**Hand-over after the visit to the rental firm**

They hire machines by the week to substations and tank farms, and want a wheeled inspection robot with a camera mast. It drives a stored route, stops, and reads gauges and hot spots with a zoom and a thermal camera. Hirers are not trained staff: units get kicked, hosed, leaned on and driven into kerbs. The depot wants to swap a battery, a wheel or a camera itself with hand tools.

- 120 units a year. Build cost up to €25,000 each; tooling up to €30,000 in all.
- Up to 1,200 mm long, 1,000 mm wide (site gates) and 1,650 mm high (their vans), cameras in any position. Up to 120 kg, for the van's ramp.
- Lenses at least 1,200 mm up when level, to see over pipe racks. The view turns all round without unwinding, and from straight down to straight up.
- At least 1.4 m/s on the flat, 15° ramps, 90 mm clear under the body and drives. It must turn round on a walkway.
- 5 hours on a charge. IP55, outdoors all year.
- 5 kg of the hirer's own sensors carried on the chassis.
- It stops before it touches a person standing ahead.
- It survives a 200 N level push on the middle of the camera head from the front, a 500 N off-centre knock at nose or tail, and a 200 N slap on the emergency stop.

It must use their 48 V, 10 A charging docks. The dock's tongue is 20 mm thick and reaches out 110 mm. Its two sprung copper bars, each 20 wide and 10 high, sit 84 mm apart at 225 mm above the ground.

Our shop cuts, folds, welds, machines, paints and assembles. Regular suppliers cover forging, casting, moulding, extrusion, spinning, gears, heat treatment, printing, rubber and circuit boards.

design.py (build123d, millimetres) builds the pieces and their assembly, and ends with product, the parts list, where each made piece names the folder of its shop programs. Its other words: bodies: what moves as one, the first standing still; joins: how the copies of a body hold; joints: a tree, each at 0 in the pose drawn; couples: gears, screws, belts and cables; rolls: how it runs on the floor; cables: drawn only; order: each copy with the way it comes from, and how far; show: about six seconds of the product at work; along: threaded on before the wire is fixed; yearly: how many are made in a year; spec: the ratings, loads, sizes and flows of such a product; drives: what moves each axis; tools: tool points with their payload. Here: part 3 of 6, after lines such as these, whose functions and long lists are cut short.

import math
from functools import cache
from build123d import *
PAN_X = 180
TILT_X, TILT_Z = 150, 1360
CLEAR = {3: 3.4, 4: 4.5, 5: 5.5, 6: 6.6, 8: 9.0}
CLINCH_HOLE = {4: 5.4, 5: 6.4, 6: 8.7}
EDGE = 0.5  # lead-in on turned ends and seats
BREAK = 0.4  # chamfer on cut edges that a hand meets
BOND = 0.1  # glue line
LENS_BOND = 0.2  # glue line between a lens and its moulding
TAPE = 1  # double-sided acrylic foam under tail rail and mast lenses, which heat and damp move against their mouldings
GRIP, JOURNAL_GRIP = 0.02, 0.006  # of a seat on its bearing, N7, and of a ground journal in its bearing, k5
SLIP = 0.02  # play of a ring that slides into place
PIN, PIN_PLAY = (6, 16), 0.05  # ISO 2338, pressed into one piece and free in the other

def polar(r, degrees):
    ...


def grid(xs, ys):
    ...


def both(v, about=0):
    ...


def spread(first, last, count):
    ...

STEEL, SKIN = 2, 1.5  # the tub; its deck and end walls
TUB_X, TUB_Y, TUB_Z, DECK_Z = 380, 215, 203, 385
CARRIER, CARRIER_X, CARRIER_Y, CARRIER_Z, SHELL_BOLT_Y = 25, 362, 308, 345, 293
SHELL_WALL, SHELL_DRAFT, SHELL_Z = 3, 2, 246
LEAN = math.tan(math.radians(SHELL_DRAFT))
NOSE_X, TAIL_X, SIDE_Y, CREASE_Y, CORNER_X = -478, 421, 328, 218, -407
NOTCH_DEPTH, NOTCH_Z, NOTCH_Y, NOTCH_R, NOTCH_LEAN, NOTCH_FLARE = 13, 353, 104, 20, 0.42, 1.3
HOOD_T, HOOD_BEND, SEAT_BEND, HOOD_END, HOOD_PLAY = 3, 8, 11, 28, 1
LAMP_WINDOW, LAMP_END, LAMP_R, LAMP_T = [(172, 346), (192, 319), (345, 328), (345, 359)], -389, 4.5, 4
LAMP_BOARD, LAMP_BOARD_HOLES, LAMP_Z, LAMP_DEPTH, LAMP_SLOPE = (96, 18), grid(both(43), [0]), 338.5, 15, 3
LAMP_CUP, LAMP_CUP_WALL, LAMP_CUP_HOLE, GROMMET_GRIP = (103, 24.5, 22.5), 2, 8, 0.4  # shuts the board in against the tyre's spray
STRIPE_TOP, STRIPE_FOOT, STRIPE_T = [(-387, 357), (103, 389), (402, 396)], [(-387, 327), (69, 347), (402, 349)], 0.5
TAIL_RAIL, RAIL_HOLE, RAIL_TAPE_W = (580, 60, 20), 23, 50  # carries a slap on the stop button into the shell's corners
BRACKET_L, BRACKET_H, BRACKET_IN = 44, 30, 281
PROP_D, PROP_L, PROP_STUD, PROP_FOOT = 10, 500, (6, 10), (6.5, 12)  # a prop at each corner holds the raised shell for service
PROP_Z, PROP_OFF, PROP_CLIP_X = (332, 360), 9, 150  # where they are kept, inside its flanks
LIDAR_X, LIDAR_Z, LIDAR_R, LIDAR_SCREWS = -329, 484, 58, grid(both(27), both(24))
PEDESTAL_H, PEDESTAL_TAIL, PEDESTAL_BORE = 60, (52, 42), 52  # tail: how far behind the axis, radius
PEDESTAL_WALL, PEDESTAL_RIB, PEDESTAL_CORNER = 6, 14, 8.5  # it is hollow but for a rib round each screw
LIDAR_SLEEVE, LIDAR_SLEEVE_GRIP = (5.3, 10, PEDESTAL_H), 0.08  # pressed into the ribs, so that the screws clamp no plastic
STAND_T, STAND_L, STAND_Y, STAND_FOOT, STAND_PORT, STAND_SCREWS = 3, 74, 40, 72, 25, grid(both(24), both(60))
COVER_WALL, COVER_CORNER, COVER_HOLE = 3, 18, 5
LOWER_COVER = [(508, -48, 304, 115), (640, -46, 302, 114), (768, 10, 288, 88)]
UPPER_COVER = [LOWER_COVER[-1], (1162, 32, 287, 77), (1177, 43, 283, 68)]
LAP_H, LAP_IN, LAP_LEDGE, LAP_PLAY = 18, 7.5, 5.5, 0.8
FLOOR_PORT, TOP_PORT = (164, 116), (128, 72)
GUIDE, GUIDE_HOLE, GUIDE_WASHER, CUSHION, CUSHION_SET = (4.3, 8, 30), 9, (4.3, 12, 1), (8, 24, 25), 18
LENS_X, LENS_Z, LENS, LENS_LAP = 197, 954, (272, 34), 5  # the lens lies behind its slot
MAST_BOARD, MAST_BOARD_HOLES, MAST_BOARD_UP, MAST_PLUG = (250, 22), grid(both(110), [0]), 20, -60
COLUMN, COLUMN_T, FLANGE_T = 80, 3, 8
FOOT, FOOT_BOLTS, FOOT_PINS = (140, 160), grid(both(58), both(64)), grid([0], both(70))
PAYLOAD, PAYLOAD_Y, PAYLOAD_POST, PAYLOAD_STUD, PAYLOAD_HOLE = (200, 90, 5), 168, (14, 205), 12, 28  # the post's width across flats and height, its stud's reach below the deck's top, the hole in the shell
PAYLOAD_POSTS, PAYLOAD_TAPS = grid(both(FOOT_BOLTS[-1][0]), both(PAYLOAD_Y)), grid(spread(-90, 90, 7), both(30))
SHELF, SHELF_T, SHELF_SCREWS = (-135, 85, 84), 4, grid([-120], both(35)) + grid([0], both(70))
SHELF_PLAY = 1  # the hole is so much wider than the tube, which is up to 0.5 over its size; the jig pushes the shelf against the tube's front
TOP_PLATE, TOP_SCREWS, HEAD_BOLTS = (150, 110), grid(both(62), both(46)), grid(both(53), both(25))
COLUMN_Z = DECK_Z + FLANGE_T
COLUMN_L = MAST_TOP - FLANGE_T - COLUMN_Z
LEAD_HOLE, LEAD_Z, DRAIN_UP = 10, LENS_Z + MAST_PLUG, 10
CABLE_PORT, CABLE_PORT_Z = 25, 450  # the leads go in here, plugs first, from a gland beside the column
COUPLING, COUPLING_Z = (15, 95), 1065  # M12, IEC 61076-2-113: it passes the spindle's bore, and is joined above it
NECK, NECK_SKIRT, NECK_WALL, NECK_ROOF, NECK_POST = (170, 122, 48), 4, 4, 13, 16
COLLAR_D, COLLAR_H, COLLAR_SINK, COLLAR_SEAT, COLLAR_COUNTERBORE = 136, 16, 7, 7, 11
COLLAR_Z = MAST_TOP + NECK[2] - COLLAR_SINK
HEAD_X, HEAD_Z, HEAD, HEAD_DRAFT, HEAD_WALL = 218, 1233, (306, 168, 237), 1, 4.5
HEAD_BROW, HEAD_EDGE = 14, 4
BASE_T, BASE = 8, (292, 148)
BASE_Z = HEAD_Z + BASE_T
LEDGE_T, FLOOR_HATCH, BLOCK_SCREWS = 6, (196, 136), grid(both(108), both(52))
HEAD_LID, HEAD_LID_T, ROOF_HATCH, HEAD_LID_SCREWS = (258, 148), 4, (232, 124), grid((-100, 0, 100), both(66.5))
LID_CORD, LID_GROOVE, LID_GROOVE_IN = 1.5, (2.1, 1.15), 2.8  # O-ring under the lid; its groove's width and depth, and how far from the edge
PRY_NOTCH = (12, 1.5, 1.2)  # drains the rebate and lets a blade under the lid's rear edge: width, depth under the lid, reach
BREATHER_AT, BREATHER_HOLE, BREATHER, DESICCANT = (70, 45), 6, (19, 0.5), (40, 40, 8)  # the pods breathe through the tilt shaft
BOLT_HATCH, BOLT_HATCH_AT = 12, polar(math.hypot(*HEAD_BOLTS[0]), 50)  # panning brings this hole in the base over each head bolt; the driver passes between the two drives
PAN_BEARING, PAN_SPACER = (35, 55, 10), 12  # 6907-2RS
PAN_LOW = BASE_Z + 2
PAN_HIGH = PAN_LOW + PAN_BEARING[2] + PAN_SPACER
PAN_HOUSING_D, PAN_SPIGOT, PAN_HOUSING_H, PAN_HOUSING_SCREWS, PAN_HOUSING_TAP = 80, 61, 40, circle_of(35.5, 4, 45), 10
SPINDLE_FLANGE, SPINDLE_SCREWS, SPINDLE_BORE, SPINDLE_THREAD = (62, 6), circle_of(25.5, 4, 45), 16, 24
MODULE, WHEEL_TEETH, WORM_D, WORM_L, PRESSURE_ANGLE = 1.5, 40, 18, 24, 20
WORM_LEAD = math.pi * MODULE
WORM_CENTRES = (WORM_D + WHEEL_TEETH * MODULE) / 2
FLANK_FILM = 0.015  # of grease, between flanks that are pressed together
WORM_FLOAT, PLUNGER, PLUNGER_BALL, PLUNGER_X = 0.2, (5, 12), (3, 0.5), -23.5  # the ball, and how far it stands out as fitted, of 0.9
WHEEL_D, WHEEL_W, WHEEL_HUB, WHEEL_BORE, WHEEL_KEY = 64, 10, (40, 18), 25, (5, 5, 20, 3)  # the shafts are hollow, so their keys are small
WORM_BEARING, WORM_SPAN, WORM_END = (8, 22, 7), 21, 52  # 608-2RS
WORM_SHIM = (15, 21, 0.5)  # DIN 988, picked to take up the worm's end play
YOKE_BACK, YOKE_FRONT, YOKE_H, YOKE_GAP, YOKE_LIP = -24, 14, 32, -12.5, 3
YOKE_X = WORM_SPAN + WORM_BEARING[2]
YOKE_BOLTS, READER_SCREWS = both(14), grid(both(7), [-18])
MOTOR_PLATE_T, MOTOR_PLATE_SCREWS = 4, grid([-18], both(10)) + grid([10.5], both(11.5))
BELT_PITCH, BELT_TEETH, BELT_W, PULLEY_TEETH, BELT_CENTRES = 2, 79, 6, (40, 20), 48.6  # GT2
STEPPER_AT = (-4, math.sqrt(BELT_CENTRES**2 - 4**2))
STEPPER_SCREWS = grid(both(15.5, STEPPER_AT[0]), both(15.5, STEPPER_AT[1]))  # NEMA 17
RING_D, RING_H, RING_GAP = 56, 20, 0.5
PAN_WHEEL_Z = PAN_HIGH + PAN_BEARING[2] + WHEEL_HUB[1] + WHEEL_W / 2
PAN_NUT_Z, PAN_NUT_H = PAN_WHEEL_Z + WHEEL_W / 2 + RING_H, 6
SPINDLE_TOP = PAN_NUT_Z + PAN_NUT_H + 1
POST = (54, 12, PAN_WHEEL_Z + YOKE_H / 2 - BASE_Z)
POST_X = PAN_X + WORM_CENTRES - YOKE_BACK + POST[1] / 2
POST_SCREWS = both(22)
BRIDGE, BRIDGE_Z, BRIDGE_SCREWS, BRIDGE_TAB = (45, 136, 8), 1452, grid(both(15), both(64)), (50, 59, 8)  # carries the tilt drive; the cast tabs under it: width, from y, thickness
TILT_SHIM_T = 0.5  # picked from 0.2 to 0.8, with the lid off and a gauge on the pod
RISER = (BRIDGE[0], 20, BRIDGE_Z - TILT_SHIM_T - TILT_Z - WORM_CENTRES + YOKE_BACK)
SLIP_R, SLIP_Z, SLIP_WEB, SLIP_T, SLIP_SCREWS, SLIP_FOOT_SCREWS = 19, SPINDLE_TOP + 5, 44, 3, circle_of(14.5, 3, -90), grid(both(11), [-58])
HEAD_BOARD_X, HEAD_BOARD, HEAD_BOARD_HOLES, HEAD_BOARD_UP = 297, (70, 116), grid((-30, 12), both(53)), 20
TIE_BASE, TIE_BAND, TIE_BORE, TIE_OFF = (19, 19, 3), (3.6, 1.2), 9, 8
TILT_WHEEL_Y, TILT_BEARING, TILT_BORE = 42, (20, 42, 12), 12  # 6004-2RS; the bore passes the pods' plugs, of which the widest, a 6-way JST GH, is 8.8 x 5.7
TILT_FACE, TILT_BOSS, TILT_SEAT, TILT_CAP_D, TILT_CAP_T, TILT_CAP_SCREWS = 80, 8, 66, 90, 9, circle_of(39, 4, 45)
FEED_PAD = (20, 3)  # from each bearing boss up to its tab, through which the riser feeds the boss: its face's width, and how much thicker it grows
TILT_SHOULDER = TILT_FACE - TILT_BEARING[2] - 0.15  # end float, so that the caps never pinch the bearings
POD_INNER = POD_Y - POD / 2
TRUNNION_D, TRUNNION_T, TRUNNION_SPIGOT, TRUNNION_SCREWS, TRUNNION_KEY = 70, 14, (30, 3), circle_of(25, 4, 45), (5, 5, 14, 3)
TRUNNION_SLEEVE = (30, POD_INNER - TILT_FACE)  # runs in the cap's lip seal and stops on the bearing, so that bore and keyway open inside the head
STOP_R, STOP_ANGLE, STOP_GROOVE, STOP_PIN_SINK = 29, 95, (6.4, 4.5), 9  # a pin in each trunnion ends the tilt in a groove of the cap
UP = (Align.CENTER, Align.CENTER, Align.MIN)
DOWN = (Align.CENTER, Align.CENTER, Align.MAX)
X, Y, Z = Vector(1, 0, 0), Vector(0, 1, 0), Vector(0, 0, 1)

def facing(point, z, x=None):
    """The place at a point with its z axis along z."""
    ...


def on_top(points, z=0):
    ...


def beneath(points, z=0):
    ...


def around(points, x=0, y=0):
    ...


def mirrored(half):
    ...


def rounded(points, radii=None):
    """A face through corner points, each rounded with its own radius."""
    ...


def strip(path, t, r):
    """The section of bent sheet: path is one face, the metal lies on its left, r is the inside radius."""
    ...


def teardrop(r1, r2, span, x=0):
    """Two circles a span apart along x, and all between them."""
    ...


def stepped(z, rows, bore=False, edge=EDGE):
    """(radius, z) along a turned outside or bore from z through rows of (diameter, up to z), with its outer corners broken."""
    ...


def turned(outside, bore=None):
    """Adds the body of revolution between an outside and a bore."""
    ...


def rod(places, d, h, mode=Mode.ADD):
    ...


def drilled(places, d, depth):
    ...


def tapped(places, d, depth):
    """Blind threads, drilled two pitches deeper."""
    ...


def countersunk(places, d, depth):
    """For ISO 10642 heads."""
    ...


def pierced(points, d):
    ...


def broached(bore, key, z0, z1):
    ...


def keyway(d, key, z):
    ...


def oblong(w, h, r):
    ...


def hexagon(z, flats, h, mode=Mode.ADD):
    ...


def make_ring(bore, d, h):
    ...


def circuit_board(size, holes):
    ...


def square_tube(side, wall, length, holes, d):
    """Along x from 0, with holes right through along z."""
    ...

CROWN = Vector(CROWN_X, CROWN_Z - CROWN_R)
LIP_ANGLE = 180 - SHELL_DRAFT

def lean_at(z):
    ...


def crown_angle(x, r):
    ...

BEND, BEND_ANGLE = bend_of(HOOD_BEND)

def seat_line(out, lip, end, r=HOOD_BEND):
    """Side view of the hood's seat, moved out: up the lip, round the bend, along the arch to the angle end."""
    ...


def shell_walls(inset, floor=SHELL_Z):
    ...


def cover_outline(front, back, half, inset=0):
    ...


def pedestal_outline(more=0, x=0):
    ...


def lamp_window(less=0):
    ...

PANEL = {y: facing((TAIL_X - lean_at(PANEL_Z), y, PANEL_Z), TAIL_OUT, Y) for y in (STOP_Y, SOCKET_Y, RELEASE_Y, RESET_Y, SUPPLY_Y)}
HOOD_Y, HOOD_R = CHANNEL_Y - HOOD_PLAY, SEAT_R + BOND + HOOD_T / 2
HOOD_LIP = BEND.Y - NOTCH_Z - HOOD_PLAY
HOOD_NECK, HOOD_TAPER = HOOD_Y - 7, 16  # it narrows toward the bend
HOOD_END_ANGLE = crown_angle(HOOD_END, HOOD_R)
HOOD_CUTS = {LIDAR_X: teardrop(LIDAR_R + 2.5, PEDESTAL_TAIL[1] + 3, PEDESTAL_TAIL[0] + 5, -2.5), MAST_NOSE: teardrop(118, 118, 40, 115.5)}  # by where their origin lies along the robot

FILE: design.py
def lip_outline():
    """The hood's lip, from where the bend ends at y = 0 downward."""
    return rounded(mirrored([(NOTCH_Y - HOOD_PLAY, -HOOD_LIP), (HOOD_NECK, 0)]), [NOTCH_R, 0, 0, NOTCH_R])


@cache
def make_hood():
    under, over = (seat_line(BOND + t, 1, HOOD_END_ANGLE)[1:] for t in (0, HOOD_T))
    ends = [Edge.make_line(under[0] @ 0, over[0] @ 0), Edge.make_line(under[1] @ 1, over[1] @ 1)]
    root, out = under[0] @ 0, polar(1, LIP_ANGLE)
    with BuildPart() as hood:
        extrude(Plane.XZ * Face(Wire(under + over + ends)), HOOD_Y, both=True)
        extrude(Plane((root.X, 0, root.Y), -Y, (out[0], 0, out[1])) * lip_outline(), HOOD_T, dir=(out[0], 0, out[1]))
        (c, s), start = polar(1, BEND_ANGLE), under[1] @ 0
        for side in (-1, 1):
            corner = rounded([(-20, side * HOOD_NECK), (0, side * HOOD_NECK), (2 * HOOD_TAPER, side * (2 * HOOD_Y - HOOD_NECK)), (-20, side * (2 * HOOD_Y - HOOD_NECK))])
            extrude(Plane((start.X, 0, start.Y), (s, 0, -c), (c, 0, s)) * corner, 20, both=True, mode=Mode.SUBTRACT)
        for x, cut in HOOD_CUTS.items():
            c, s = polar(1, crown_angle(x, HOOD_R))
            extrude(Plane((x, 0, CROWN.Y + HOOD_R * s), (s, 0, -c), (c, 0, s)) * cut, 20, both=True, mode=Mode.SUBTRACT)
    return hood.part


def lamp_place(side):
    """The LED board's top face behind a corner lamp, looking out."""
    along = Vector(CORNER_X - NOSE_X, side * (SIDE_Y - CREASE_Y)).normalized()
    out = Vector(-abs(along.Y), side * along.X)
    middle = Vector((NOSE_X + CORNER_X) / 2, side * (SIDE_Y + CREASE_Y) / 2, LAMP_Z)
    return facing(middle - out * lean_at(LAMP_Z), out + Z * LEAN, along) * Pos(0, 0, -LAMP_DEPTH) * Rot(0, 0, -side * LAMP_SLOPE)


@cache
def make_left_lamp_lens():
    posts = [lamp_place(-1) * Pos(*p) for p in LAMP_BOARD_HOLES]
    with BuildPart() as lens:
        add(shell_walls(0))
        add(shell_walls(LAMP_T, SHELL_Z - 20), mode=Mode.SUBTRACT)
        add(lamp_window(LENS_BOND), mode=Mode.INTERSECT)
        rod(posts, 7, LAMP_DEPTH - SHELL_WALL / 2)
        rod(posts, 2.3, 10, Mode.SUBTRACT)
    return lens.part


@cache
def make_right_lamp_lens():
    with BuildPart() as lens:
        add(make_left_lamp_lens())
        mirror(about=Plane.XZ, mode=Mode.REPLACE)
    return lens.part


@cache
def make_lamp_board():
    return circuit_board(LAMP_BOARD, LAMP_BOARD_HOLES)


@cache
def make_lamp_cup():
    (length, width, depth), w = LAMP_CUP, LAMP_CUP_WALL
    with BuildPart() as cup:
        extrude(oblong(length, width, 2 + w), depth, dir=Z)
        extrude(Pos(0, 0, w) * oblong(length - 2 * w, width - 2 * w, 2), depth, dir=Z, mode=Mode.SUBTRACT)
        drilled([Pos(0, 0, w)], LAMP_CUP_HOLE, w)
    return cup.part


def stripe(rear):
    """Reflective film on the flank, drawn from the shell's lower edge up."""
    top, foot = ([(x, z - SHELL_Z) for x, z in line] for line in (STRIPE_TOP, STRIPE_FOOT))
    with BuildPart() as film:
        with BuildSketch():
            with BuildLine():
                ThreePointArc(*top)
                ThreePointArc(*foot)
                Line(top[0], foot[0])
                Line(top[2], foot[2])
            make_face()
        extrude(amount=STRIPE_T)
        split(bisect_by=Plane(top[1], z_dir=(top[1][1] - foot[1][1], foot[1][0] - top[1][0], 0)).offset(0.1 if rear else -0.1), keep=Keep.TOP if rear else Keep.BOTTOM)
    return film.part


@cache
def make_front_reflector():
    return stripe(False)


@cache
def make_rear_reflector():
    return stripe(True)


@cache
def make_shell_bracket():
    wall = [SIDE_Y - lean_at(CARRIER_Z + h) - SHELL_WALL - BOND for h in (0, BRACKET_H)]
    with BuildPart() as bracket:
        extrude(Plane.YZ * strip([(BRACKET_IN, 0), (wall[0], 0), (wall[1], BRACKET_H)], STEEL, STEEL), BRACKET_L / 2, both=True)
        drilled([Pos(0, SHELL_BOLT_Y, STEEL)], CLINCH_HOLE[6], STEEL)
    return bracket.part


PROP_RELIEF = (4.4, 2)
PROP_OUTSIDE = stepped(-PROP_L / 2 - PROP_FOOT[1], [(PROP_FOOT[0], -PROP_L / 2), (PROP_D, PROP_L / 2), (PROP_STUD[0], PROP_L / 2 + PROP_STUD[1])])


@cache
def make_shell_prop():
    """In use it is screwed into a bracket's nut and stands in the carrier under it."""
    with BuildPart() as prop:
        turned(PROP_OUTSIDE)
        with Locations((0, 0, PROP_L / 2)):
            add(make_ring(PROP_RELIEF[0], PROP_STUD[0] + 1, PROP_RELIEF[1]), mode=Mode.SUBTRACT)
    return prop.part


@cache
def make_prop_clip():
    """Its pad lies on z = 0; the prop lies along x."""
    with BuildPart() as clip:
        with BuildSketch(Plane.YZ):
            Rectangle(20, 2, align=(Align.CENTER, Align.MIN))
            Rectangle(4, PROP_OFF, align=(Align.CENTER, Align.MIN))
            with Locations((0, PROP_OFF)):
                Circle(PROP_D / 2 + 1.5)
                Circle(PROP_D / 2, mode=Mode.SUBTRACT)
                Rectangle(PROP_D - 1.2, PROP_D, align=(Align.CENTER, Align.MIN), mode=Mode.SUBTRACT)
        extrude(amount=10, both=True)
    return clip.part


@cache
def make_tail_rail():
    """A channel behind the tail's controls; its back lies on z = 0."""
    length, half, deep = TAIL_RAIL[0], TAIL_RAIL[1] / 2, TAIL_RAIL[2]
    with BuildPart() as rail:
        extrude(Plane.YZ * strip([(-half, deep), (-half, 0), (half, 0), (half, deep)], STEEL, STEEL), length / 2, both=True)
        drilled(on_top(grid(PANEL, [0]), STEEL), RAIL_HOLE, STEEL)
    return rail.part


@cache
def make_rail_tape():
    with BuildPart() as tape:
        with BuildSketch():
            Rectangle(TAIL_RAIL[0], RAIL_TAPE_W)
            pierced(grid(PANEL, [0]), RAIL_HOLE)
        extrude(amount=TAPE)
    return tape.part


@cache
def make_panel_body(kind):
    """The part of a 22 mm panel fitting that goes in from outside."""
    with BuildPart() as body:
        turned([(11, -13), (11, 0), (15, 0), (15, 9), (13, 11)])
        if kind == "stop":
            rod([Pos(0, 0, 11)], 18, 9)
        elif kind == "reset":
            rod([Pos(0, 0, 11)], 22, 2)
        elif kind == "key":
            rod([Pos(0, 0, 11)], 20, 5)
            with Locations((0, 0, 16)):
                Box(2, 9, 4, align=DOWN, mode=Mode.SUBTRACT)
        else:
            rod([Pos(0, 0, 11)], 26, 8)  # sealing cap
    return body.part

@cache
def make_stop_mushroom():
    with BuildPart() as head:
        rod([Pos(0, 0, 20)], 40, 19)
        fillet(head.edges().group_by(Axis.Z)[-1], 9)
    return head.part


@cache
def make_contact_pack():
    """The switch behind a panel, with the ring nut that holds it."""
    with BuildPart() as pack:
        extrude(oblong(30, 38, 2), -47 + SHELL_WALL)
        drilled([Pos()], 22, 12)
    return pack.part


# ---------------------------------------------------------------- lidar

STAND_H = LIDAR_Z - PEDESTAL_H - DECK_Z


@cache
def make_grommet(hole, t, squeeze=0):
    """Its flange lies on z = 0, its lip under the wall."""
    r = hole / 2
    with BuildPart() as grommet:
        turned([(r - 0.5, -t - 2), (r + 0.7, -t), (r + squeeze, -t), (r + squeeze, 0), (r + 2.5, 0), (r + 2, 1.5)], [(r - 2, -t - 2), (r - 2, 1.5)])
    return grommet.part


@cache
def make_lidar_stand():
    y, h = STAND_Y - STAND_T, STAND_H - STAND_T
    with BuildPart() as stand:
        extrude(Plane.YZ * strip([(-STAND_FOOT, 0), (-y, 0), (-y, h), (y, h), (y, 0), (STAND_FOOT, 0)], STAND_T, STAND_T), STAND_L / 2, both=True)
        drilled(on_top(STAND_SCREWS, STAND_T) + on_top(LIDAR_SCREWS, STAND_H), CLEAR[5], STAND_T)
        drilled([Pos(0, 0, STAND_H)], STAND_PORT, STAND_T)
    return stand.part


PEDESTAL_EDGE = 1


def pedestal_room():
    with BuildSketch() as room:
        add(pedestal_outline(-PEDESTAL_WALL))
        rim = room.face().outer_wire()
        for x, y in LIDAR_SCREWS:
            add(Pos(x, y) * Rot(0, 0, math.degrees(math.atan2(y, x))) * teardrop(PEDESTAL_RIB / 2, PEDESTAL_RIB / 2, LIDAR_R), mode=Mode.SUBTRACT)
        fillet([v for v in room.vertices() if rim.distance_to(v) < 0.01 and min(v.distance_to(end) for end in rim.vertices()) > 0.01], PEDESTAL_CORNER)
    return room.face()


@cache
def make_lidar_pedestal():
    with BuildPart() as pedestal:
        extrude(pedestal_outline(), PEDESTAL_H, dir=Z)
        chamfer(pedestal.edges().group_by(Axis.Z)[-1], PEDESTAL_EDGE)
        drilled([Pos(0, 0, PEDESTAL_H)], PEDESTAL_BORE, PEDESTAL_H)
        drilled(on_top(LIDAR_SCREWS, PEDESTAL_H), LIDAR_SLEEVE[1] - LIDAR_SLEEVE_GRIP, PEDESTAL_H)
        with Locations(*on_top(LIDAR_SCREWS, PEDESTAL_H)):
            Cone(LIDAR_SLEEVE[1] / 2 - EDGE, LIDAR_SLEEVE[1] / 2 + EDGE, 2 * EDGE, align=DOWN, mode=Mode.SUBTRACT)
        extrude(pedestal_room(), PEDESTAL_H - PEDESTAL_WALL, dir=Z, mode=Mode.SUBTRACT)
    return pedestal.part


@cache
def make_pedestal_sleeve():
    bore, d, length = LIDAR_SLEEVE
    with BuildPart() as sleeve:
        turned(stepped(0, [(d, length)]), [(bore / 2, 0), (bore / 2, length)])
    return sleeve.part


@cache
def make_lidar():
    with BuildPart() as lidar:
        turned([(LIDAR_R - 1, 0), (LIDAR_R, 1), (LIDAR_R, 29), (LIDAR_R - 3, 31), (LIDAR_R - 10, 84)])
        split(bisect_by=Plane((0, 0, 72), z_dir=(0.15, 0, 1)), keep=Keep.BOTTOM)
        fillet(lidar.faces().sort_by(Axis.Z)[-1].edges(), 5)
        extrude(Plane.XZ * rounded([(-70, 31), (-46, 31), (-41, 90), (-70, 90)]), LIDAR_R, both=True, mode=Mode.SUBTRACT)  # the window's flat
        with BuildSketch(Plane.YZ.offset(-40)):
            with Locations((0, 36)):
                SlotOverall(36, 18, rotation=90)
        extrude(amount=-9)
        drilled(beneath(LIDAR_SCREWS), 5, 10)
        extrude(oblong(10, 18, 4), 14, dir=-Z)  # two sockets: Ethernet; supply and field outputs
    return lidar.part


# ---------------------------------------------------------------- mast


def cover_body(rows):
    """Rows of height, front, back, half width and, if wanted, an inset."""
    return Solid.make_loft([(Pos(0, 0, z) * cover_outline(*row)).outer_wire() for z, *row in rows], ruled=True)


def inner_row(rows, k, z):
    """The inside of the wall between rows k and k + 1, at height z."""
    (z0, *a), (z1, *b) = rows[k : k + 2]
    return z, *(u + (v - u) * (z - z0) / (z1 - z0) + way * COVER_WALL * math.hypot(1, (v - u) / (z1 - z0)) for u, v, way in zip(a, b, (1, -1, -1)))


SEAM_Z, *SEAM = LOWER_COVER[-1]


@cache
def lower_cover_body():
    return cover_body(LOWER_COVER).fuse(cover_body([(z, *SEAM, LAP_IN) for z in (SEAM_Z - 1, SEAM_Z + LAP_H)])).solid()


def lap_port():
    return cover_outline(*SEAM, LAP_IN + LAP_LEDGE)


def floor_port():
    return Pos(PAN_X, 0) * oblong(*FLOOR_PORT, 8)


def cover_room(rows):
    """Like cover_body, with the back corners of the inside."""
    faces = [Pos(0, 0, z) * cover_outline(front - COVER_WALL, back + COVER_WALL, half + COVER_WALL, COVER_WALL) for z, front, back, half in rows]
    return Solid.make_loft([f.outer_wire() for f in faces], ruled=True)


@cache
def make_lower_mast_cover():
    w, floor = COVER_WALL, LOWER_COVER[0][0]
    neck = [(SEAM_Z - w - 0.5, *SEAM, LAP_IN + 0.7), (SEAM_Z - 0.4 * w, *SEAM, LAP_IN + w), (SEAM_Z + LAP_H - w, *SEAM, LAP_IN + w)]
    with BuildPart() as cover:
        add(lower_cover_body())
        add(cover_room([inner_row(LOWER_COVER, 0, floor + w), inner_row(LOWER_COVER, 0, LOWER_COVER[1][0] - 0.5), inner_row(LOWER_COVER, 1, SEAM_Z - w)]), mode=Mode.SUBTRACT)
        add(cover_body(neck), mode=Mode.SUBTRACT)
        extrude(Pos(0, 0, SEAM_Z) * lap_port(), LAP_H, dir=Z, mode=Mode.SUBTRACT)
        extrude(Pos(0, 0, floor) * floor_port(), w, dir=Z, mode=Mode.SUBTRACT)
        drilled(on_top(around(SHELF_SCREWS, PAN_X), floor + w), GUIDE_HOLE, w)
    return cover.part


@cache
def make_cover_cushion():
    with BuildPart() as cushion:
        add(make_ring(*CUSHION))
    return cushion.part


def skirt_port():
    return cover_outline(*SEAM, LAP_IN - LAP_PLAY)


def top_port():
    return Pos(PAN_X, 0) * oblong(*TOP_PORT, 8)


def lens_outline(less=0):
    return oblong(LENS[0] - 2 * less, LENS[1] - 2 * less, LENS[1] / 2 - less)


def lens_place(side):
    """The middle of a light bar on the cover's flank, its x pointing up."""
    (z0, *_, y0), (z1, *_, y1) = UPPER_COVER[:2]
    slope = (y1 - y0) / (z1 - z0)
    return facing((LENS_X, side * (y0 + slope * (LENS_Z - z0)), LENS_Z), (0, side, -slope), (0, side * slope, 1))


@cache
def make_upper_mast_cover():
    w, (z0, z1, z2) = COVER_WALL, (row[0] for row in UPPER_COVER)
    with BuildPart() as cover:
        add(cover_body(UPPER_COVER))
        add(cover_room([inner_row(UPPER_COVER, 0, z0 + w), inner_row(UPPER_COVER, 0, z1 - 0.9), inner_row(UPPER_COVER, 1, z2 - w)]), mode=Mode.SUBTRACT)
        extrude(Pos(0, 0, z0) * skirt_port(), w, dir=Z, mode=Mode.SUBTRACT)
        extrude(Pos(0, 0, z2) * top_port(), w, dir=-Z, mode=Mode.SUBTRACT)
        drilled(on_top(around(TOP_SCREWS, PAN_X), z2), COVER_HOLE, w)
        extrude(facing((LENS_X, 0, LENS_Z), Y, Z) * lens_outline(), SIDE_Y, both=True, mode=Mode.SUBTRACT)
    return cover.part


@cache
def make_mast_lens():
    with BuildPart() as lens:
        extrude(lens_outline(-LENS_LAP), COVER_WALL, dir=Z)
    return lens.part


@cache
def make_lens_tape():
    with BuildPart() as tape:
        extrude(lens_outline(-LENS_LAP), TAPE, dir=Z)
        extrude(lens_outline(), TAPE, dir=Z, mode=Mode.SUBTRACT)
    return tape.part


@cache
def make_mast_light_board():
    return circuit_board(MAST_BOARD, MAST_BOARD_HOLES)


COLUMN_TAPS = [(LENS_Z + u - COLUMN_Z, LENS_X - PAN_X) for u, _ in MAST_BOARD_HOLES]
COLUMN_HOLES = [(LEAD_Z - COLUMN_Z, LENS_X - PAN_X), (DRAIN_UP, 0)]  # the light bars' leads, and a drain
COLUMN_PORT = beneath([(CABLE_PORT_Z - COLUMN_Z, 0)], -COLUMN / 2)


@cache
def make_mast_column():
    with BuildPart() as column:
        add(square_tube(COLUMN, COLUMN_T, COLUMN_L, COLUMN_HOLES, LEAD_HOLE))
        drilled(on_top(COLUMN_TAPS, COLUMN / 2), 3, COLUMN)  # M3
        drilled(COLUMN_PORT, CABLE_PORT, COLUMN_T)
    return column.part


@cache
def make_head_coupling():
    d, length = COUPLING
    with BuildPart() as coupling:
        turned(stepped(0, [(d - 1, 0.4 * length), (d, 0.6 * length), (d - 1, length)], edge=0.4))
    return coupling.part


@cache
def make_mast_foot():
    with BuildPart() as foot:
        with BuildSketch():
            RectangleRounded(*FOOT, 8)
            pierced(FOOT_BOLTS, CLEAR[8])
            pierced(FOOT_PINS, PIN[0])
        extrude(amount=FLANGE_T)
    return foot.part


@cache
def make_payload_post():
    """Sawn from hexagon bar, so that a spanner grips it."""
    flats, height = PAYLOAD_POST
    with BuildPart() as post:
        hexagon(0, flats, height)
        levels = post.edges().group_by(Axis.Z)
        chamfer(levels[0] + levels[-1], BREAK)
        tapped(beneath([(0, 0)]), 8, 14)
        tapped(on_top([(0, 0)], height), 6, 12)
    return post.part


@cache
def make_payload_plate():
    length, width, t = PAYLOAD
    with BuildPart() as plate:
        extrude(oblong(length, width, 6), t, dir=Z)
        levels = plate.edges().group_by(Axis.Z)
        chamfer(levels[0] + levels[-1], BREAK)
        drilled(on_top(PAYLOAD_TAPS, t), 5, t)  # M5
        countersunk(on_top(grid(both(FOOT_BOLTS[-1][0]), [0]), t), 6, t)
    return plate.part


@cache
def make_mast_shelf():
    with BuildPart() as shelf:
        with BuildSketch():
            add(rounded([(SHELF[0], -48), (-60, -SHELF[2]), (SHELF[1], -SHELF[2]), (SHELF[1], SHELF[2]), (-60, SHELF[2]), (SHELF[0], 48)], [10] * 6))
            with Locations((SHELF_PLAY / 2, 0)):
                RectangleRounded(COLUMN + SHELF_PLAY, COLUMN + SHELF_PLAY, 2 * COLUMN_T, mode=Mode.SUBTRACT)
            pierced(FOOT_BOLTS, 18)  # the driver's way to the foot
            pierced(SHELF_SCREWS, 4)  # M4
        extrude(amount=SHELF_T)
    return shelf.part


@cache
def make_mast_top():
    with BuildPart() as top:
        with BuildSketch():
            RectangleRounded(*TOP_PLATE, 8)
            pierced([(0, 0)], 30)
            pierced(HEAD_BOLTS, 6)  # M6
            pierced(TOP_SCREWS, 4)  # M4
        extrude(amount=FLANGE_T)
    return top.part


# ---------------------------------------------------------------- neck and pan axis

NECK_R, NECK_ROOM_R, NECK_PORT = 5, 7, 72


def neck_room():
    return oblong(NECK[0] - 2 * NECK_WALL, NECK[1] - 2 * NECK_WALL, NECK_ROOM_R)


@cache
def make_neck():
    with BuildPart() as neck:
        extrude(Pos(0, 0, NECK_SKIRT) * oblong(*NECK[:2], NECK_R), NECK[2] - NECK_SKIRT, dir=Z)
        extrude(neck_room(), NECK[2] - NECK_ROOF, dir=Z, mode=Mode.SUBTRACT)
        rod(on_top(HEAD_BOLTS), NECK_POST, NECK[2] - NECK_ROOF)
        drilled([Pos(0, 0, NECK[2])], COLLAR_D + 0.3, COLLAR_SINK)
        drilled([Pos(0, 0, NECK[2])], NECK_PORT, NECK[2])
        drilled(on_top(HEAD_BOLTS, NECK[2]), CLEAR[6], NECK[2])
    return neck.part


SEAL_LAND = 40
COLLAR_OUTSIDE = stepped(0, [(COLLAR_D, COLLAR_H)])
COLLAR_BORE = stepped(0, [(SPINDLE_FLANGE[0] + 0.05, SPINDLE_FLANGE[1]), (SEAL_LAND + 1, COLLAR_H)], True)


@cache
def make_pan_collar():
    with BuildPart() as collar:
        turned(COLLAR_OUTSIDE, COLLAR_BORE)
        drilled(on_top(HEAD_BOLTS, COLLAR_H), CLEAR[6], COLLAR_H)
        drilled(on_top(HEAD_BOLTS, COLLAR_H), COLLAR_COUNTERBORE, COLLAR_H - COLLAR_SEAT)
        drilled(on_top(SPINDLE_SCREWS, COLLAR_H), 4, COLLAR_H - SPINDLE_FLANGE[1])  # M4
    return collar.part


SPINDLE_THREAD_Z, SPINDLE_KEY_Z = PAN_NUT_Z - 4, PAN_WHEEL_Z - WHEEL_HUB[1] / 2
SPINDLE_OUTSIDE = stepped(COLLAR_Z, [(SPINDLE_FLANGE[0], COLLAR_Z + SPINDLE_FLANGE[1]), (SEAL_LAND, PAN_LOW), (PAN_BEARING[0], PAN_HIGH + PAN_BEARING[2] - 1), (WHEEL_BORE, SPINDLE_THREAD_Z), (SPINDLE_THREAD, SPINDLE_TOP)])
SPINDLE_INSIDE = [(SPINDLE_BORE / 2, COLLAR_Z), (SPINDLE_BORE / 2, SPINDLE_TOP)]
SPINDLE_RELIEF = (21.8, 3)


@cache
def make_pan_spindle():
    with BuildPart() as spindle:
        turned(SPINDLE_OUTSIDE, SPINDLE_INSIDE)
        with Locations((0, 0, SPINDLE_THREAD_Z)):
            add(make_ring(SPINDLE_RELIEF[0], SPINDLE_THREAD + 0.5, SPINDLE_RELIEF[1]), mode=Mode.SUBTRACT)
        keyway(WHEEL_BORE, WHEEL_KEY, SPINDLE_KEY_Z)
        drilled(beneath(SPINDLE_SCREWS, COLLAR_Z), CLEAR[4], SPINDLE_FLANGE[1])
    return spindle.part


PAN_CLIP = (PAN_BEARING[1] + 3, PAN_HIGH + PAN_BEARING[2], PAN_HIGH + PAN_BEARING[2] + 2.15)  # DIN 472
PAN_HOUSING_OUTSIDE = stepped(HEAD_Z, [(PAN_SPIGOT - 0.04, BASE_Z), (PAN_HOUSING_D, BASE_Z + 16), (PAN_BEARING[1] + 11, BASE_Z + PAN_HOUSING_H)])
PAN_HOUSING_BORE = stepped(HEAD_Z, [(PAN_BEARING[1], PAN_LOW - 2.5), (50, PAN_LOW), (PAN_BEARING[1] - GRIP, BASE_Z + PAN_HOUSING_H)], True)


@cache
def make_pan_housing():
    with BuildPart() as housing:
        turned(PAN_HOUSING_OUTSIDE, PAN_HOUSING_BORE)
        rod([Pos(0, 0, PAN_CLIP[1])], PAN_CLIP[0], PAN_CLIP[2] - PAN_CLIP[1], Mode.SUBTRACT)
        tapped(beneath(PAN_HOUSING_SCREWS, BASE_Z), 4, PAN_HOUSING_TAP)
    return housing.part


SPACER_OUTSIDE, SPACER_BORE = stepped(0, [(PAN_BEARING[1] - 0.1, PAN_SPACER)]), stepped(0, [(49, PAN_SPACER)], True)


@cache
def make_pan_spacer():
    with BuildPart() as spacer:
        turned(SPACER_OUTSIDE, SPACER_BORE)
    return spacer.part


PAN_SLEEVE_OUTSIDE, PAN_SLEEVE_BORE = stepped(0, [(SEAL_LAND, PAN_SPACER)], edge=0.3), stepped(0, [(PAN_BEARING[0] + 0.2, PAN_SPACER)], True, 0.3)


@cache
def make_pan_sleeve():
    """Carries the nut's pull from one inner ring to the other."""
    with BuildPart() as sleeve:
        turned(PAN_SLEEVE_OUTSIDE, PAN_SLEEVE_BORE)
    return sleeve.part


# The base's origin is the head's middle
BASE_PAN = PAN_X - HEAD_X
BASE_SUNK = around(PAN_HOUSING_SCREWS, BASE_PAN)
BASE_TAPS = {5: BLOCK_SCREWS + grid([POST_X - HEAD_X], POST_SCREWS), 4: around(SLIP_FOOT_SCREWS, BASE_PAN), 3: around(HEAD_BOARD_HOLES, HEAD_BOARD_X - HEAD_X)}
PLATE_R, PLATE_PLAY = 10, 0.3


@cache
def make_head_base():
    with BuildPart() as base:
        with BuildSketch():
            RectangleRounded(*BASE, PLATE_R)
            pierced([(BASE_PAN, 0)], PAN_SPIGOT)
            pierced(around([BOLT_HATCH_AT], BASE_PAN), BOLT_HATCH)
            pierced([BREATHER_AT], BREATHER_HOLE)
            for d, points in BASE_TAPS.items():
                pierced(points, d)
        extrude(amount=BASE_T)
        chamfer(base.faces().sort_by(Axis.Z)[0].outer_wire().edges(), BREAK)
        countersunk(beneath(BASE_SUNK), 4, BASE_T)
    return base.part


@cache
def make_base_plug():
    r = BOLT_HATCH / 2
    with BuildPart() as plug:
        turned([(r - 0.4, -7), (r + 0.3, -5), (r + 0.3, 0), (r + 2, 0), (r + 2, 2), (2, 2), (2, 10)])
    return plug.part


POST_BOLT_Z = PAN_WHEEL_Z - BASE_Z


@cache
def make_pan_post():
    with BuildPart() as post:
        Box(*POST, align=UP)
        drilled(beneath(grid(POST_SCREWS, [0])), CLEAR[5], POST[2])
        drilled([facing((x, POST[1] / 2, POST_BOLT_Z), Y) for x in YOKE_BOLTS], CLEAR[5], POST[1])
    return post.part


@cache
def make_slip_ring_bracket():
    h, foot = SLIP_Z - BASE_Z, SLIP_FOOT_SCREWS[0][1] - 7
    with BuildPart() as bracket:
        extrude(Plane.YZ * strip([(foot, 0), (-SLIP_WEB, 0), (-SLIP_WEB, h - SLIP_T), (0, h - SLIP_T)], SLIP_T, SLIP_T), SLIP_R, both=True)
        rod([Pos(0, 0, h - SLIP_T)], 2 * SLIP_R, SLIP_T)
        drilled([Pos(0, 0, h)], SPINDLE_BORE + 2, SLIP_T)
        drilled(on_top(SLIP_SCREWS, h), 3, SLIP_T)  # M3
        drilled(on_top(SLIP_FOOT_SCREWS, SLIP_T), CLEAR[4], SLIP_T)
    return bracket.part


SLIP_H, SLIP_ROTOR, SLIP_HUB = 26, (12, 20), 14  # the rotor in its case, and how far its hub reaches down


@cache
def make_slip_ring_case():
    with BuildPart() as case:
        turned([(SLIP_R, 0), (SLIP_R, 3), (11, 3), (11, SLIP_H)])
        rod([Pos()], *SLIP_ROTOR, Mode.SUBTRACT)
        rod(on_top(SLIP_SCREWS), CLEAR[3], 3, Mode.SUBTRACT)
    return case.part


@cache
def make_slip_ring_rotor():
    with BuildPart() as rotor:
        turned(stepped(-SLIP_HUB, [(SPINDLE_BORE - BOND, -1), (SLIP_ROTOR[0] - 0.1, SLIP_ROTOR[1] - 0.1)]))
    return rotor.part


@cache
def make_cable_tie():
    """Its base lies on z = 0; the leads lie along x."""
    with BuildPart() as tie:
        Box(*TIE_BASE, align=UP)
        with BuildSketch(Plane.YZ):
            with Locations((0, TIE_OFF)):
                Circle(TIE_BORE / 2 + TIE_BAND[1])
                Circle(TIE_BORE / 2, mode=Mode.SUBTRACT)
        extrude(amount=TIE_BAND[0] / 2, both=True)
    return tie.part


@cache
def make_head_board():
    return circuit_board(HEAD_BOARD, HEAD_BOARD_HOLES)


# ---------------------------------------------------------------- worm drive

WORM_TIP, WORM_ROOT, WORM_NECK = WORM_D / 2 + MODULE, WORM_D / 2 - 1.25 * MODULE, 12
WORM_JOURNAL, WORM_STUB = WORM_BEARING[0] + JOURNAL_GRIP, WORM_BEARING[0] - SLIP
WORM_OUTSIDE = stepped(-WORM_END, [(WORM_STUB, -YOKE_X - 1), (WORM_JOURNAL, -WORM_SPAN), (WORM_NECK, -WORM_L / 2), (2 * WORM_TIP, WORM_L / 2), (WORM_NECK, WORM_SPAN), (WORM_JOURNAL, YOKE_X)])
WORM_FLAT = (0.5, 10)


def worm_gap(r):
    """The thread's gap at a radius, along the axis."""
    return WORM_LEAD / 2 + 2 * (r - WORM_D / 2) * math.tan(math.radians(PRESSURE_ANGLE))


@cache
def make_worm():
    """Along z; at z = 0 a gap faces +x."""
    section = Plane.XZ * rounded([(r, s * worm_gap(r) / 2) for r, s in ((WORM_ROOT, -1), (WORM_TIP + 0.4, -1), (WORM_TIP + 0.4, 1), (WORM_ROOT, 1))])
    turn = Solid.sweep(section, Wire([Edge.make_helix(WORM_LEAD, WORM_LEAD, WORM_D / 2)]), is_frenet=True)
    turns = math.ceil(WORM_L / 2 / WORM_LEAD) + 1
    with BuildPart() as worm:
        revolve((Plane.XZ * rounded(WORM_OUTSIDE + [(0, YOKE_X), (0, -WORM_END)])).rotate(Axis.Z, 50), Axis.Z)
        for k in range(-turns, turns):
            add(Pos(0, 0, k * WORM_LEAD) * turn, mode=Mode.SUBTRACT, clean=False)
        with Locations((-WORM_BEARING[0] / 2, 0, -WORM_END)):
            Box(2 * WORM_FLAT[0], WORM_BEARING[0], WORM_FLAT[1], align=UP, mode=Mode.SUBTRACT)
    return worm.part


WHEEL_R, WHEEL_FOOT = WHEEL_TEETH * MODULE / 2, -WHEEL_W / 2 - WHEEL_HUB[1]
WHEEL_THROAT, WHEEL_ROOT = WORM_D / 2 - MODULE, WORM_D / 2 + 1.25 * MODULE  # radii about the worm's axis


def wheel_flank(z, side, r):
    """The point at height z that the worm's flank touches at its radius r: there its normal goes through the pitch point."""
    reach, rise = math.sqrt(r * r - z * z), WORM_LEAD / 2 / math.pi
    along = side * ((WORM_LEAD - worm_gap(r)) / 2 + FLANK_FILM) + rise * math.asin(z / r)
    slope = side * math.tan(math.radians(PRESSURE_ANGLE)) * reach / r + rise * z / r**2
    out = WORM_D / 2 - reach
    return Vector(WHEEL_R + out, -out / slope, z).rotate(Axis.Z, math.degrees((along + out / slope) / WHEEL_R))


def tooth_gap(z):
    """The section at height z of a gap that faces +x; under the worm's tip its sides run straight down to the root."""
    one, other = ([wheel_flank(z, side, r) for r in spread(WORM_TIP, WHEEL_THROAT - 0.1, 5)] for side in (-1, 1))
    steps = spread(0, 1, 5)
    left, right = (Vector(*polar(WORM_CENTRES - math.sqrt(WHEEL_ROOT**2 - z * z), math.degrees(math.atan2(p.Y, p.X))), z) for p in (one[0], other[0]))
    return Wire([Edge.make_spline(one, parameters=steps), Edge.make_line(one[-1], other[-1]), Edge.make_spline(other[::-1], parameters=steps), *Wire.make_polygon([other[0], right, left, one[0]], False).edges()])


@cache
def make_worm_wheel():
    """Its throat wraps the worm, so that the flanks bear along a line. At z = 0 a tooth faces +x."""
    gap = Solid.make_loft([tooth_gap(z) for z in spread(*both(WHEEL_W / 2 + 0.1), 5)])
    with BuildPart() as wheel:
        with BuildSketch(Plane.XZ):
            add(rounded(stepped(WHEEL_FOOT, [(WHEEL_HUB[0], -WHEEL_W / 2), (WHEEL_D, WHEEL_W / 2)]) + stepped(WHEEL_FOOT, [(WHEEL_BORE + 0.03, WHEEL_W / 2)], True)[::-1]))
            pierced([(WORM_CENTRES, 0)], 2 * WHEEL_THROAT)
        revolve(axis=Axis.Z)
        with PolarLocations(0, WHEEL_TEETH, 180 / WHEEL_TEETH):
            add(gap, mode=Mode.SUBTRACT, clean=False)
        broached(WHEEL_BORE, WHEEL_KEY, WHEEL_FOOT, WHEEL_W / 2)
    return wheel.part


PLUNGER_SEAT = facing((PLUNGER_X, YOKE_BACK, 0), -Y)


@cache
def make_ball_plunger():
    """The ball's tip lies on z = 0."""
    (d, length), (ball, out) = PLUNGER, PLUNGER_BALL
    with BuildPart() as plunger:
        turned(stepped(out, [(d, out + length)], edge=0.4))
        with Locations((0, 0, ball / 2)):
            Sphere(ball / 2)
        with Locations((0, 0, out + length)):
            Box(d, 0.8, 0.9, align=DOWN, mode=Mode.SUBTRACT)
    return plunger.part


YOKE_EYE, YOKE_R, YOKE_SEAT, READER_TAP = 16, 4.5, 2 * YOKE_X + WORM_SHIM[2], 8


def yoke_outline():
    x0, x1 = -YOKE_X, YOKE_X + YOKE_LIP
    return rounded([(x0, YOKE_BACK), (x1, YOKE_BACK), (x1, YOKE_FRONT), (WORM_SPAN, YOKE_FRONT), (WORM_SPAN, YOKE_GAP), (-WORM_SPAN, YOKE_GAP), (-WORM_SPAN, YOKE_FRONT), (x0, YOKE_FRONT)], [0, 0, 0, 0, YOKE_R, YOKE_R, 0, 0])


@cache
def make_worm_yoke():
    end = facing((-YOKE_X, 0, 0), -X)
    with BuildPart() as yoke:
        extrude(yoke_outline(), YOKE_H / 2, both=True)
        drilled([end], WORM_BEARING[1] + SLIP, YOKE_SEAT)
        drilled([facing((-YOKE_X, y, 0), -X) for y in both(WORM_FLOAT)], WORM_BEARING[1] + SLIP, WORM_BEARING[2] + YOKE_R)
        drilled([PLUNGER_SEAT], PLUNGER[0], -YOKE_BACK)  # M5
        drilled([end], YOKE_EYE, 2 * YOKE_X + YOKE_LIP)
        tapped([facing((-YOKE_X, y, z), -X) for y, z in MOTOR_PLATE_SCREWS[:2]], 3, WORM_BEARING[2])
        drilled([facing((-YOKE_X, y, z), -X) for y, z in MOTOR_PLATE_SCREWS[2:]], 3, WORM_BEARING[2])  # M3
        drilled([facing((x, YOKE_BACK, 0), -Y) for x in YOKE_BOLTS], 5, YOKE_GAP - YOKE_BACK)  # M5
        tapped(on_top(READER_SCREWS, YOKE_H / 2), 3, READER_TAP)
    return yoke.part


@cache
def make_motor_plate():
    """Drawn with the yoke's y and z as its x and y. The slots tighten the belt."""
    y, z = STEPPER_AT
    with BuildPart() as plate:
        with BuildSketch():
            add(rounded([(y - 22, -YOKE_H / 2 - 2), (y + 22, -YOKE_H / 2 - 2), (y + 22, z + 23), (y - 22, z + 23)], [3] * 4))
            pierced([(0, 0)], YOKE_EYE)
            pierced(MOTOR_PLATE_SCREWS, CLEAR[3])
            with Locations(STEPPER_AT):
                SlotCenterToCenter(2, 22.4, rotation=90, mode=Mode.SUBTRACT)
            with Locations(*STEPPER_SCREWS):
                SlotCenterToCenter(2, CLEAR[3], rotation=90, mode=Mode.SUBTRACT)
        extrude(amount=MOTOR_PLATE_T)
    return plate.part


STEPPER_L = 48


@cache
def make_stepper():
    with BuildPart() as motor:
        Box(42.3, 42.3, STEPPER_L, align=DOWN)
        chamfer(motor.edges().filter_by(Axis.Z), 4.5)
        rod([Pos()], 22, 2)
        drilled([Pos(0, 0, 2)], 5.1, 12)
        drilled(on_top(grid(both(15.5), both(15.5))), 3, 4.5)
    return motor.part


@cache
def make_stepper_shaft():
    with BuildPart() as shaft:
        rod([Pos(0, 0, -9.9)], 5, WORM_END - YOKE_X + 9.9)
        with Locations((2.5, 0, WORM_END - YOKE_X)):
            Box(1, 5, 15, align=DOWN, mode=Mode.SUBTRACT)
    return shaft.part


BELT_AT, PULLEY_SCREW_AT = 11.5, 3.5  # from the hub's end


@cache
def make_pulley(teeth, bore):
    """GT2; the hub's end lies on z = 0, the set screw along +x."""
    r = teeth * BELT_PITCH / 2 / math.pi - 0.25
    with BuildPart() as pulley:
        rod([Pos()], 18, 7)
        rod([Pos(0, 0, 7), Pos(0, 0, 15)], max(2 * r + 3, 18), 1)
        with BuildSketch(Plane.XY.offset(8)):
            Polygon(*[polar(r - down, (k + step) * 360 / teeth) for k in range(teeth) for down, step in ((0.75, -0.25), (0.75, 0.25), (0, 0.35), (0, 0.65))], align=None)
        extrude(amount=7)
        rod([Pos()], bore, 16, Mode.SUBTRACT)
        rod([facing((0, 0, PULLEY_SCREW_AT), X)], 4, 10, Mode.SUBTRACT)
    return pulley.part


@cache
def make_belt():
    """Its teeth are left out"""
    r1, r2 = (n * BELT_PITCH / 2 / math.pi for n in PULLEY_TEETH)
    with BuildPart() as belt:
        with BuildSketch():
            add(teardrop(r1 + 0.6, r2 + 0.6, BELT_CENTRES))
            add(teardrop(r1 - 0.25, r2 - 0.25, BELT_CENTRES), mode=Mode.SUBTRACT)
        extrude(amount=BELT_W / 2, both=True)
    return belt.part


@cache
def make_encoder_ring():
    with BuildPart() as ring:
        turned(stepped(0, [(36, RING_H - 10), (RING_D, RING_H)]), stepped(0, [(WHEEL_BORE + 0.03, RING_H)], True))
    return ring.part


READER_H = 9


@cache
def make_encoder_reader():
    nose = WORM_CENTRES - RING_D / 2 - RING_GAP
    with BuildPart() as reader:
        extrude(rounded([(-14, YOKE_BACK + 1), (14, YOKE_BACK + 1), (14, nose), (-14, nose)], [2] * 4), READER_H)
        drilled(on_top(READER_SCREWS, READER_H), CLEAR[3], READER_H)
        drilled(on_top(READER_SCREWS, READER_H), 6, 3)
    return reader.part


# ---------------------------------------------------------------- head block and tilt axis

HEAD_LEAN = math.tan(math.radians(HEAD_DRAFT + 0.05))
BLOCK_TILT = (TILT_X - HEAD_X, TILT_Z - HEAD_Z)  # the block's origin is the middle of its underside
BLOCK_SIDES = [facing((BLOCK_TILT[0], s * TILT_FACE, BLOCK_TILT[1]), Y * s, X) for s in (-1, 1)]
ROOF_Z = HEAD[2] - HEAD_LID_T - LEDGE_T
SPOT_FACE, BRIDGE_SEAT, BRIDGE_TAPS = TILT_CAP_D + 2, BRIDGE_Z - HEAD_Z, around(BRIDGE_SCREWS, BLOCK_TILT[0])


def head_box(z0, z1, inset):
    return Solid.make_loft([(Pos(0, 0, z) * oblong(*(v - 2 * (inset + z * HEAD_LEAN) for v in HEAD[:2]), 0)).outer_wire() for z in (z0, z1)], ruled=True)


@cache
def head_skin(z0=0):
    box = head_box(z0, HEAD[2], 0)
    box = box.fillet(HEAD_BROW, [e for e in box.edges().group_by(Axis.Z)[-1] if abs(e.center().Y) < 1])
    return box.fillet(HEAD_EDGE, [e for e in box.edges() if abs(e.center().Y) > TILT_SHOULDER and e.center().Z > z0 + 1])

def feed_pad(side):
    """Flush with the boss at its foot, with flanks at 45 degrees."""
    (width, grows), (x, z), flank = FEED_PAD, BLOCK_TILT, TILT_BOSS + FEED_PAD[1]
    section = rounded(mirrored([(width / 2, 0), (width / 2 + flank, side * flank)]))
    foot, top = z + TILT_CAP_D / 2 - 4, BRIDGE_SEAT - BRIDGE_TAB[2] / 2
    return Solid.extrude(Pos(x, side * (TILT_FACE - TILT_BOSS), foot) * section, (0, -side * grows, top - foot))


@cache
def head_room():
    """What the core leaves: all but the walls, the two ledges, the bearing bosses, their feed pads and the bridge's tabs."""
    box = head_box(BASE_T + LEDGE_T, ROOF_Z, HEAD_WALL)
    bosses = [at * Pos(0, 0, -TILT_BOSS) * Solid.make_cone(TILT_CAP_D / 2 - 1, TILT_CAP_D / 2 + 7, TILT_BOSS) for at in BLOCK_SIDES]
    width, y, t = BRIDGE_TAB
    tabs = [Solid.extrude(Pos(BLOCK_TILT[0], s * (y + width / 2), BRIDGE_SEAT - t) * oblong(width, width, 4), Z * 30) for s in (-1, 1)]
    box = box.fillet(6, [e for e in box.edges() if abs(e.tangent_at().Z) > 0.5])
    return box.fillet(3, box.edges().group_by(Axis.Z)[0] + box.edges().group_by(Axis.Z)[-1]).cut(*bosses, *tabs, feed_pad(-1), feed_pad(1)).solid()


def base_rebate():
    return oblong(BASE[0] + 2 * PLATE_PLAY, BASE[1] + 2 * PLATE_PLAY, PLATE_R + PLATE_PLAY)


def lid_rebate():
    return oblong(HEAD_LID[0] + 0.2, HEAD_LID[1] + 0.2, PLATE_R + 0.1)


def bridge_rebate():
    return Pos(BLOCK_TILT[0], 0) * oblong(BRIDGE[0] + 0.4, BRIDGE[1] + 0.4, 3.2)


def pry_notch():
    return Pos(HEAD_LID[0] / 2 - PRY_NOTCH[2] + 20, 0) * oblong(40, PRY_NOTCH[0], 3.2)


@cache
def make_head_block():
    with BuildPart() as block:
        add(head_skin())
        add(head_room(), mode=Mode.SUBTRACT)
        extrude(oblong(*FLOOR_HATCH, PLATE_R), BASE_T + LEDGE_T + 6, dir=Z, mode=Mode.SUBTRACT)
        extrude(Pos(0, 0, ROOF_Z - 6) * oblong(*ROOF_HATCH, PLATE_R), 30, dir=Z, mode=Mode.SUBTRACT)
        extrude(base_rebate(), BASE_T, dir=Z, mode=Mode.SUBTRACT)
        extrude(Pos(0, 0, HEAD[2]) * lid_rebate(), HEAD_LID_T, dir=-Z, mode=Mode.SUBTRACT)
        extrude(Pos(0, 0, HEAD[2]) * pry_notch(), HEAD_LID_T + PRY_NOTCH[1], dir=-Z, mode=Mode.SUBTRACT)
        extrude(Pos(0, 0, BRIDGE_SEAT) * bridge_rebate(), HEAD[2], dir=Z, mode=Mode.SUBTRACT)
        drilled(on_top(BRIDGE_TAPS, BRIDGE_SEAT), 4, BRIDGE_TAB[2] + 1)  # M4
        rod(BLOCK_SIDES, SPOT_FACE, 6, Mode.SUBTRACT)
        drilled(BLOCK_SIDES, TILT_SEAT, TILT_BOSS + 1)
        drilled([at * Pos(*p) for at in BLOCK_SIDES for p in TILT_CAP_SCREWS], 4, TILT_BOSS + 1)  # M4
        drilled(on_top(HEAD_LID_SCREWS, HEAD[2]), 4, HEAD[2] - ROOF_Z + 1)  # M4
        drilled(beneath(BLOCK_SCREWS), CLEAR[5], BASE_T + LEDGE_T + 1)
    return block.part


def lid_cord_line(out=0):
    inset = LID_GROOVE_IN - out
    return oblong(HEAD_LID[0] - 2 * inset, HEAD_LID[1] - 2 * inset, PLATE_R - inset)


@cache
def make_lid_seal():
    line = lid_cord_line().outer_wire()
    with BuildPart() as ring:
        sweep(Face(Wire.make_circle(LID_CORD / 2, Plane(line @ 0, z_dir=line % 0))), line)
    return ring.part


@cache
def make_head_lid():
    with BuildPart() as plate:
        extrude(oblong(*HEAD_LID, PLATE_R), HEAD_LID_T, dir=Z)
        extrude(lid_cord_line(LID_GROOVE[0] / 2) - lid_cord_line(-LID_GROOVE[0] / 2), LID_GROOVE[1], dir=Z, mode=Mode.SUBTRACT)
        countersunk(on_top(HEAD_LID_SCREWS, HEAD_LID_T), 4, HEAD_LID_T)
    return plate.part


RISER_SCREWS = grid(YOKE_BOLTS, [TILT_WHEEL_Y])


@cache
def make_tilt_bridge():
    with BuildPart() as bridge:
        with BuildSketch():
            RectangleRounded(*BRIDGE[:2], 4)
            pierced(BRIDGE_SCREWS, CLEAR[4])
            pierced(RISER_SCREWS, CLEAR[5])
            with Locations((0, -14)):
                SlotOverall(76, 22, rotation=90, mode=Mode.SUBTRACT)
        extrude(amount=BRIDGE[2])
    return bridge.part


@cache
def make_tilt_shim():
    with BuildPart() as shim:
        with BuildSketch():
            RectangleRounded(*RISER[:2], 2)
            pierced(grid(YOKE_BOLTS, [0]), CLEAR[5])
        extrude(amount=TILT_SHIM_T)
    return shim.part


@cache
def make_tilt_riser():
    with BuildPart() as riser:
        Box(*RISER, align=UP)
        drilled(on_top(grid(YOKE_BOLTS, [0]), RISER[2]), CLEAR[5], RISER[2])
    return riser.part


TILT_SEAL = (TRUNNION_SLEEVE[0], 42)
TILT_CAP_OUTSIDE = stepped(-TILT_BEARING[2], [(TILT_SEAT - 0.04, 0), (TILT_CAP_D, TILT_CAP_T)])
TILT_CAP_BORE = stepped(-TILT_BEARING[2], [(TILT_BEARING[1] - GRIP, 0), (37, TILT_CAP_T - 7), (TILT_SEAL[1], TILT_CAP_T)], True)


def stop_groove():
    with BuildSketch() as groove:
        SlotArc(Edge.make_three_point_arc(*[polar(STOP_R, 180 + a) for a in (-STOP_ANGLE, 0, STOP_ANGLE)]), STOP_GROOVE[0])
    return groove.face()


@cache
def make_tilt_cap():
    with BuildPart() as cap:
        turned(TILT_CAP_OUTSIDE, TILT_CAP_BORE)
        drilled(on_top(TILT_CAP_SCREWS, TILT_CAP_T), CLEAR[4], TILT_CAP_T)
        extrude(Pos(0, 0, TILT_CAP_T) * stop_groove(), STOP_GROOVE[1], dir=-Z, mode=Mode.SUBTRACT)
    return cap.part


TILT_END = POD_INNER + TRUNNION_SPIGOT[1]
TILT_RING_Y = TILT_WHEEL_Y - WHEEL_W / 2 - RING_H
TILT_CLIP = (23.9, TILT_WHEEL_Y + WHEEL_W / 2 + WHEEL_HUB[1], 1.3)  # DIN 471
TILT_KEYS = [(WHEEL_BORE, WHEEL_KEY, TILT_WHEEL_Y + WHEEL_HUB[1] / 2)] + [(TILT_BEARING[0], TRUNNION_KEY, y) for y in both(TILT_END - 9)]
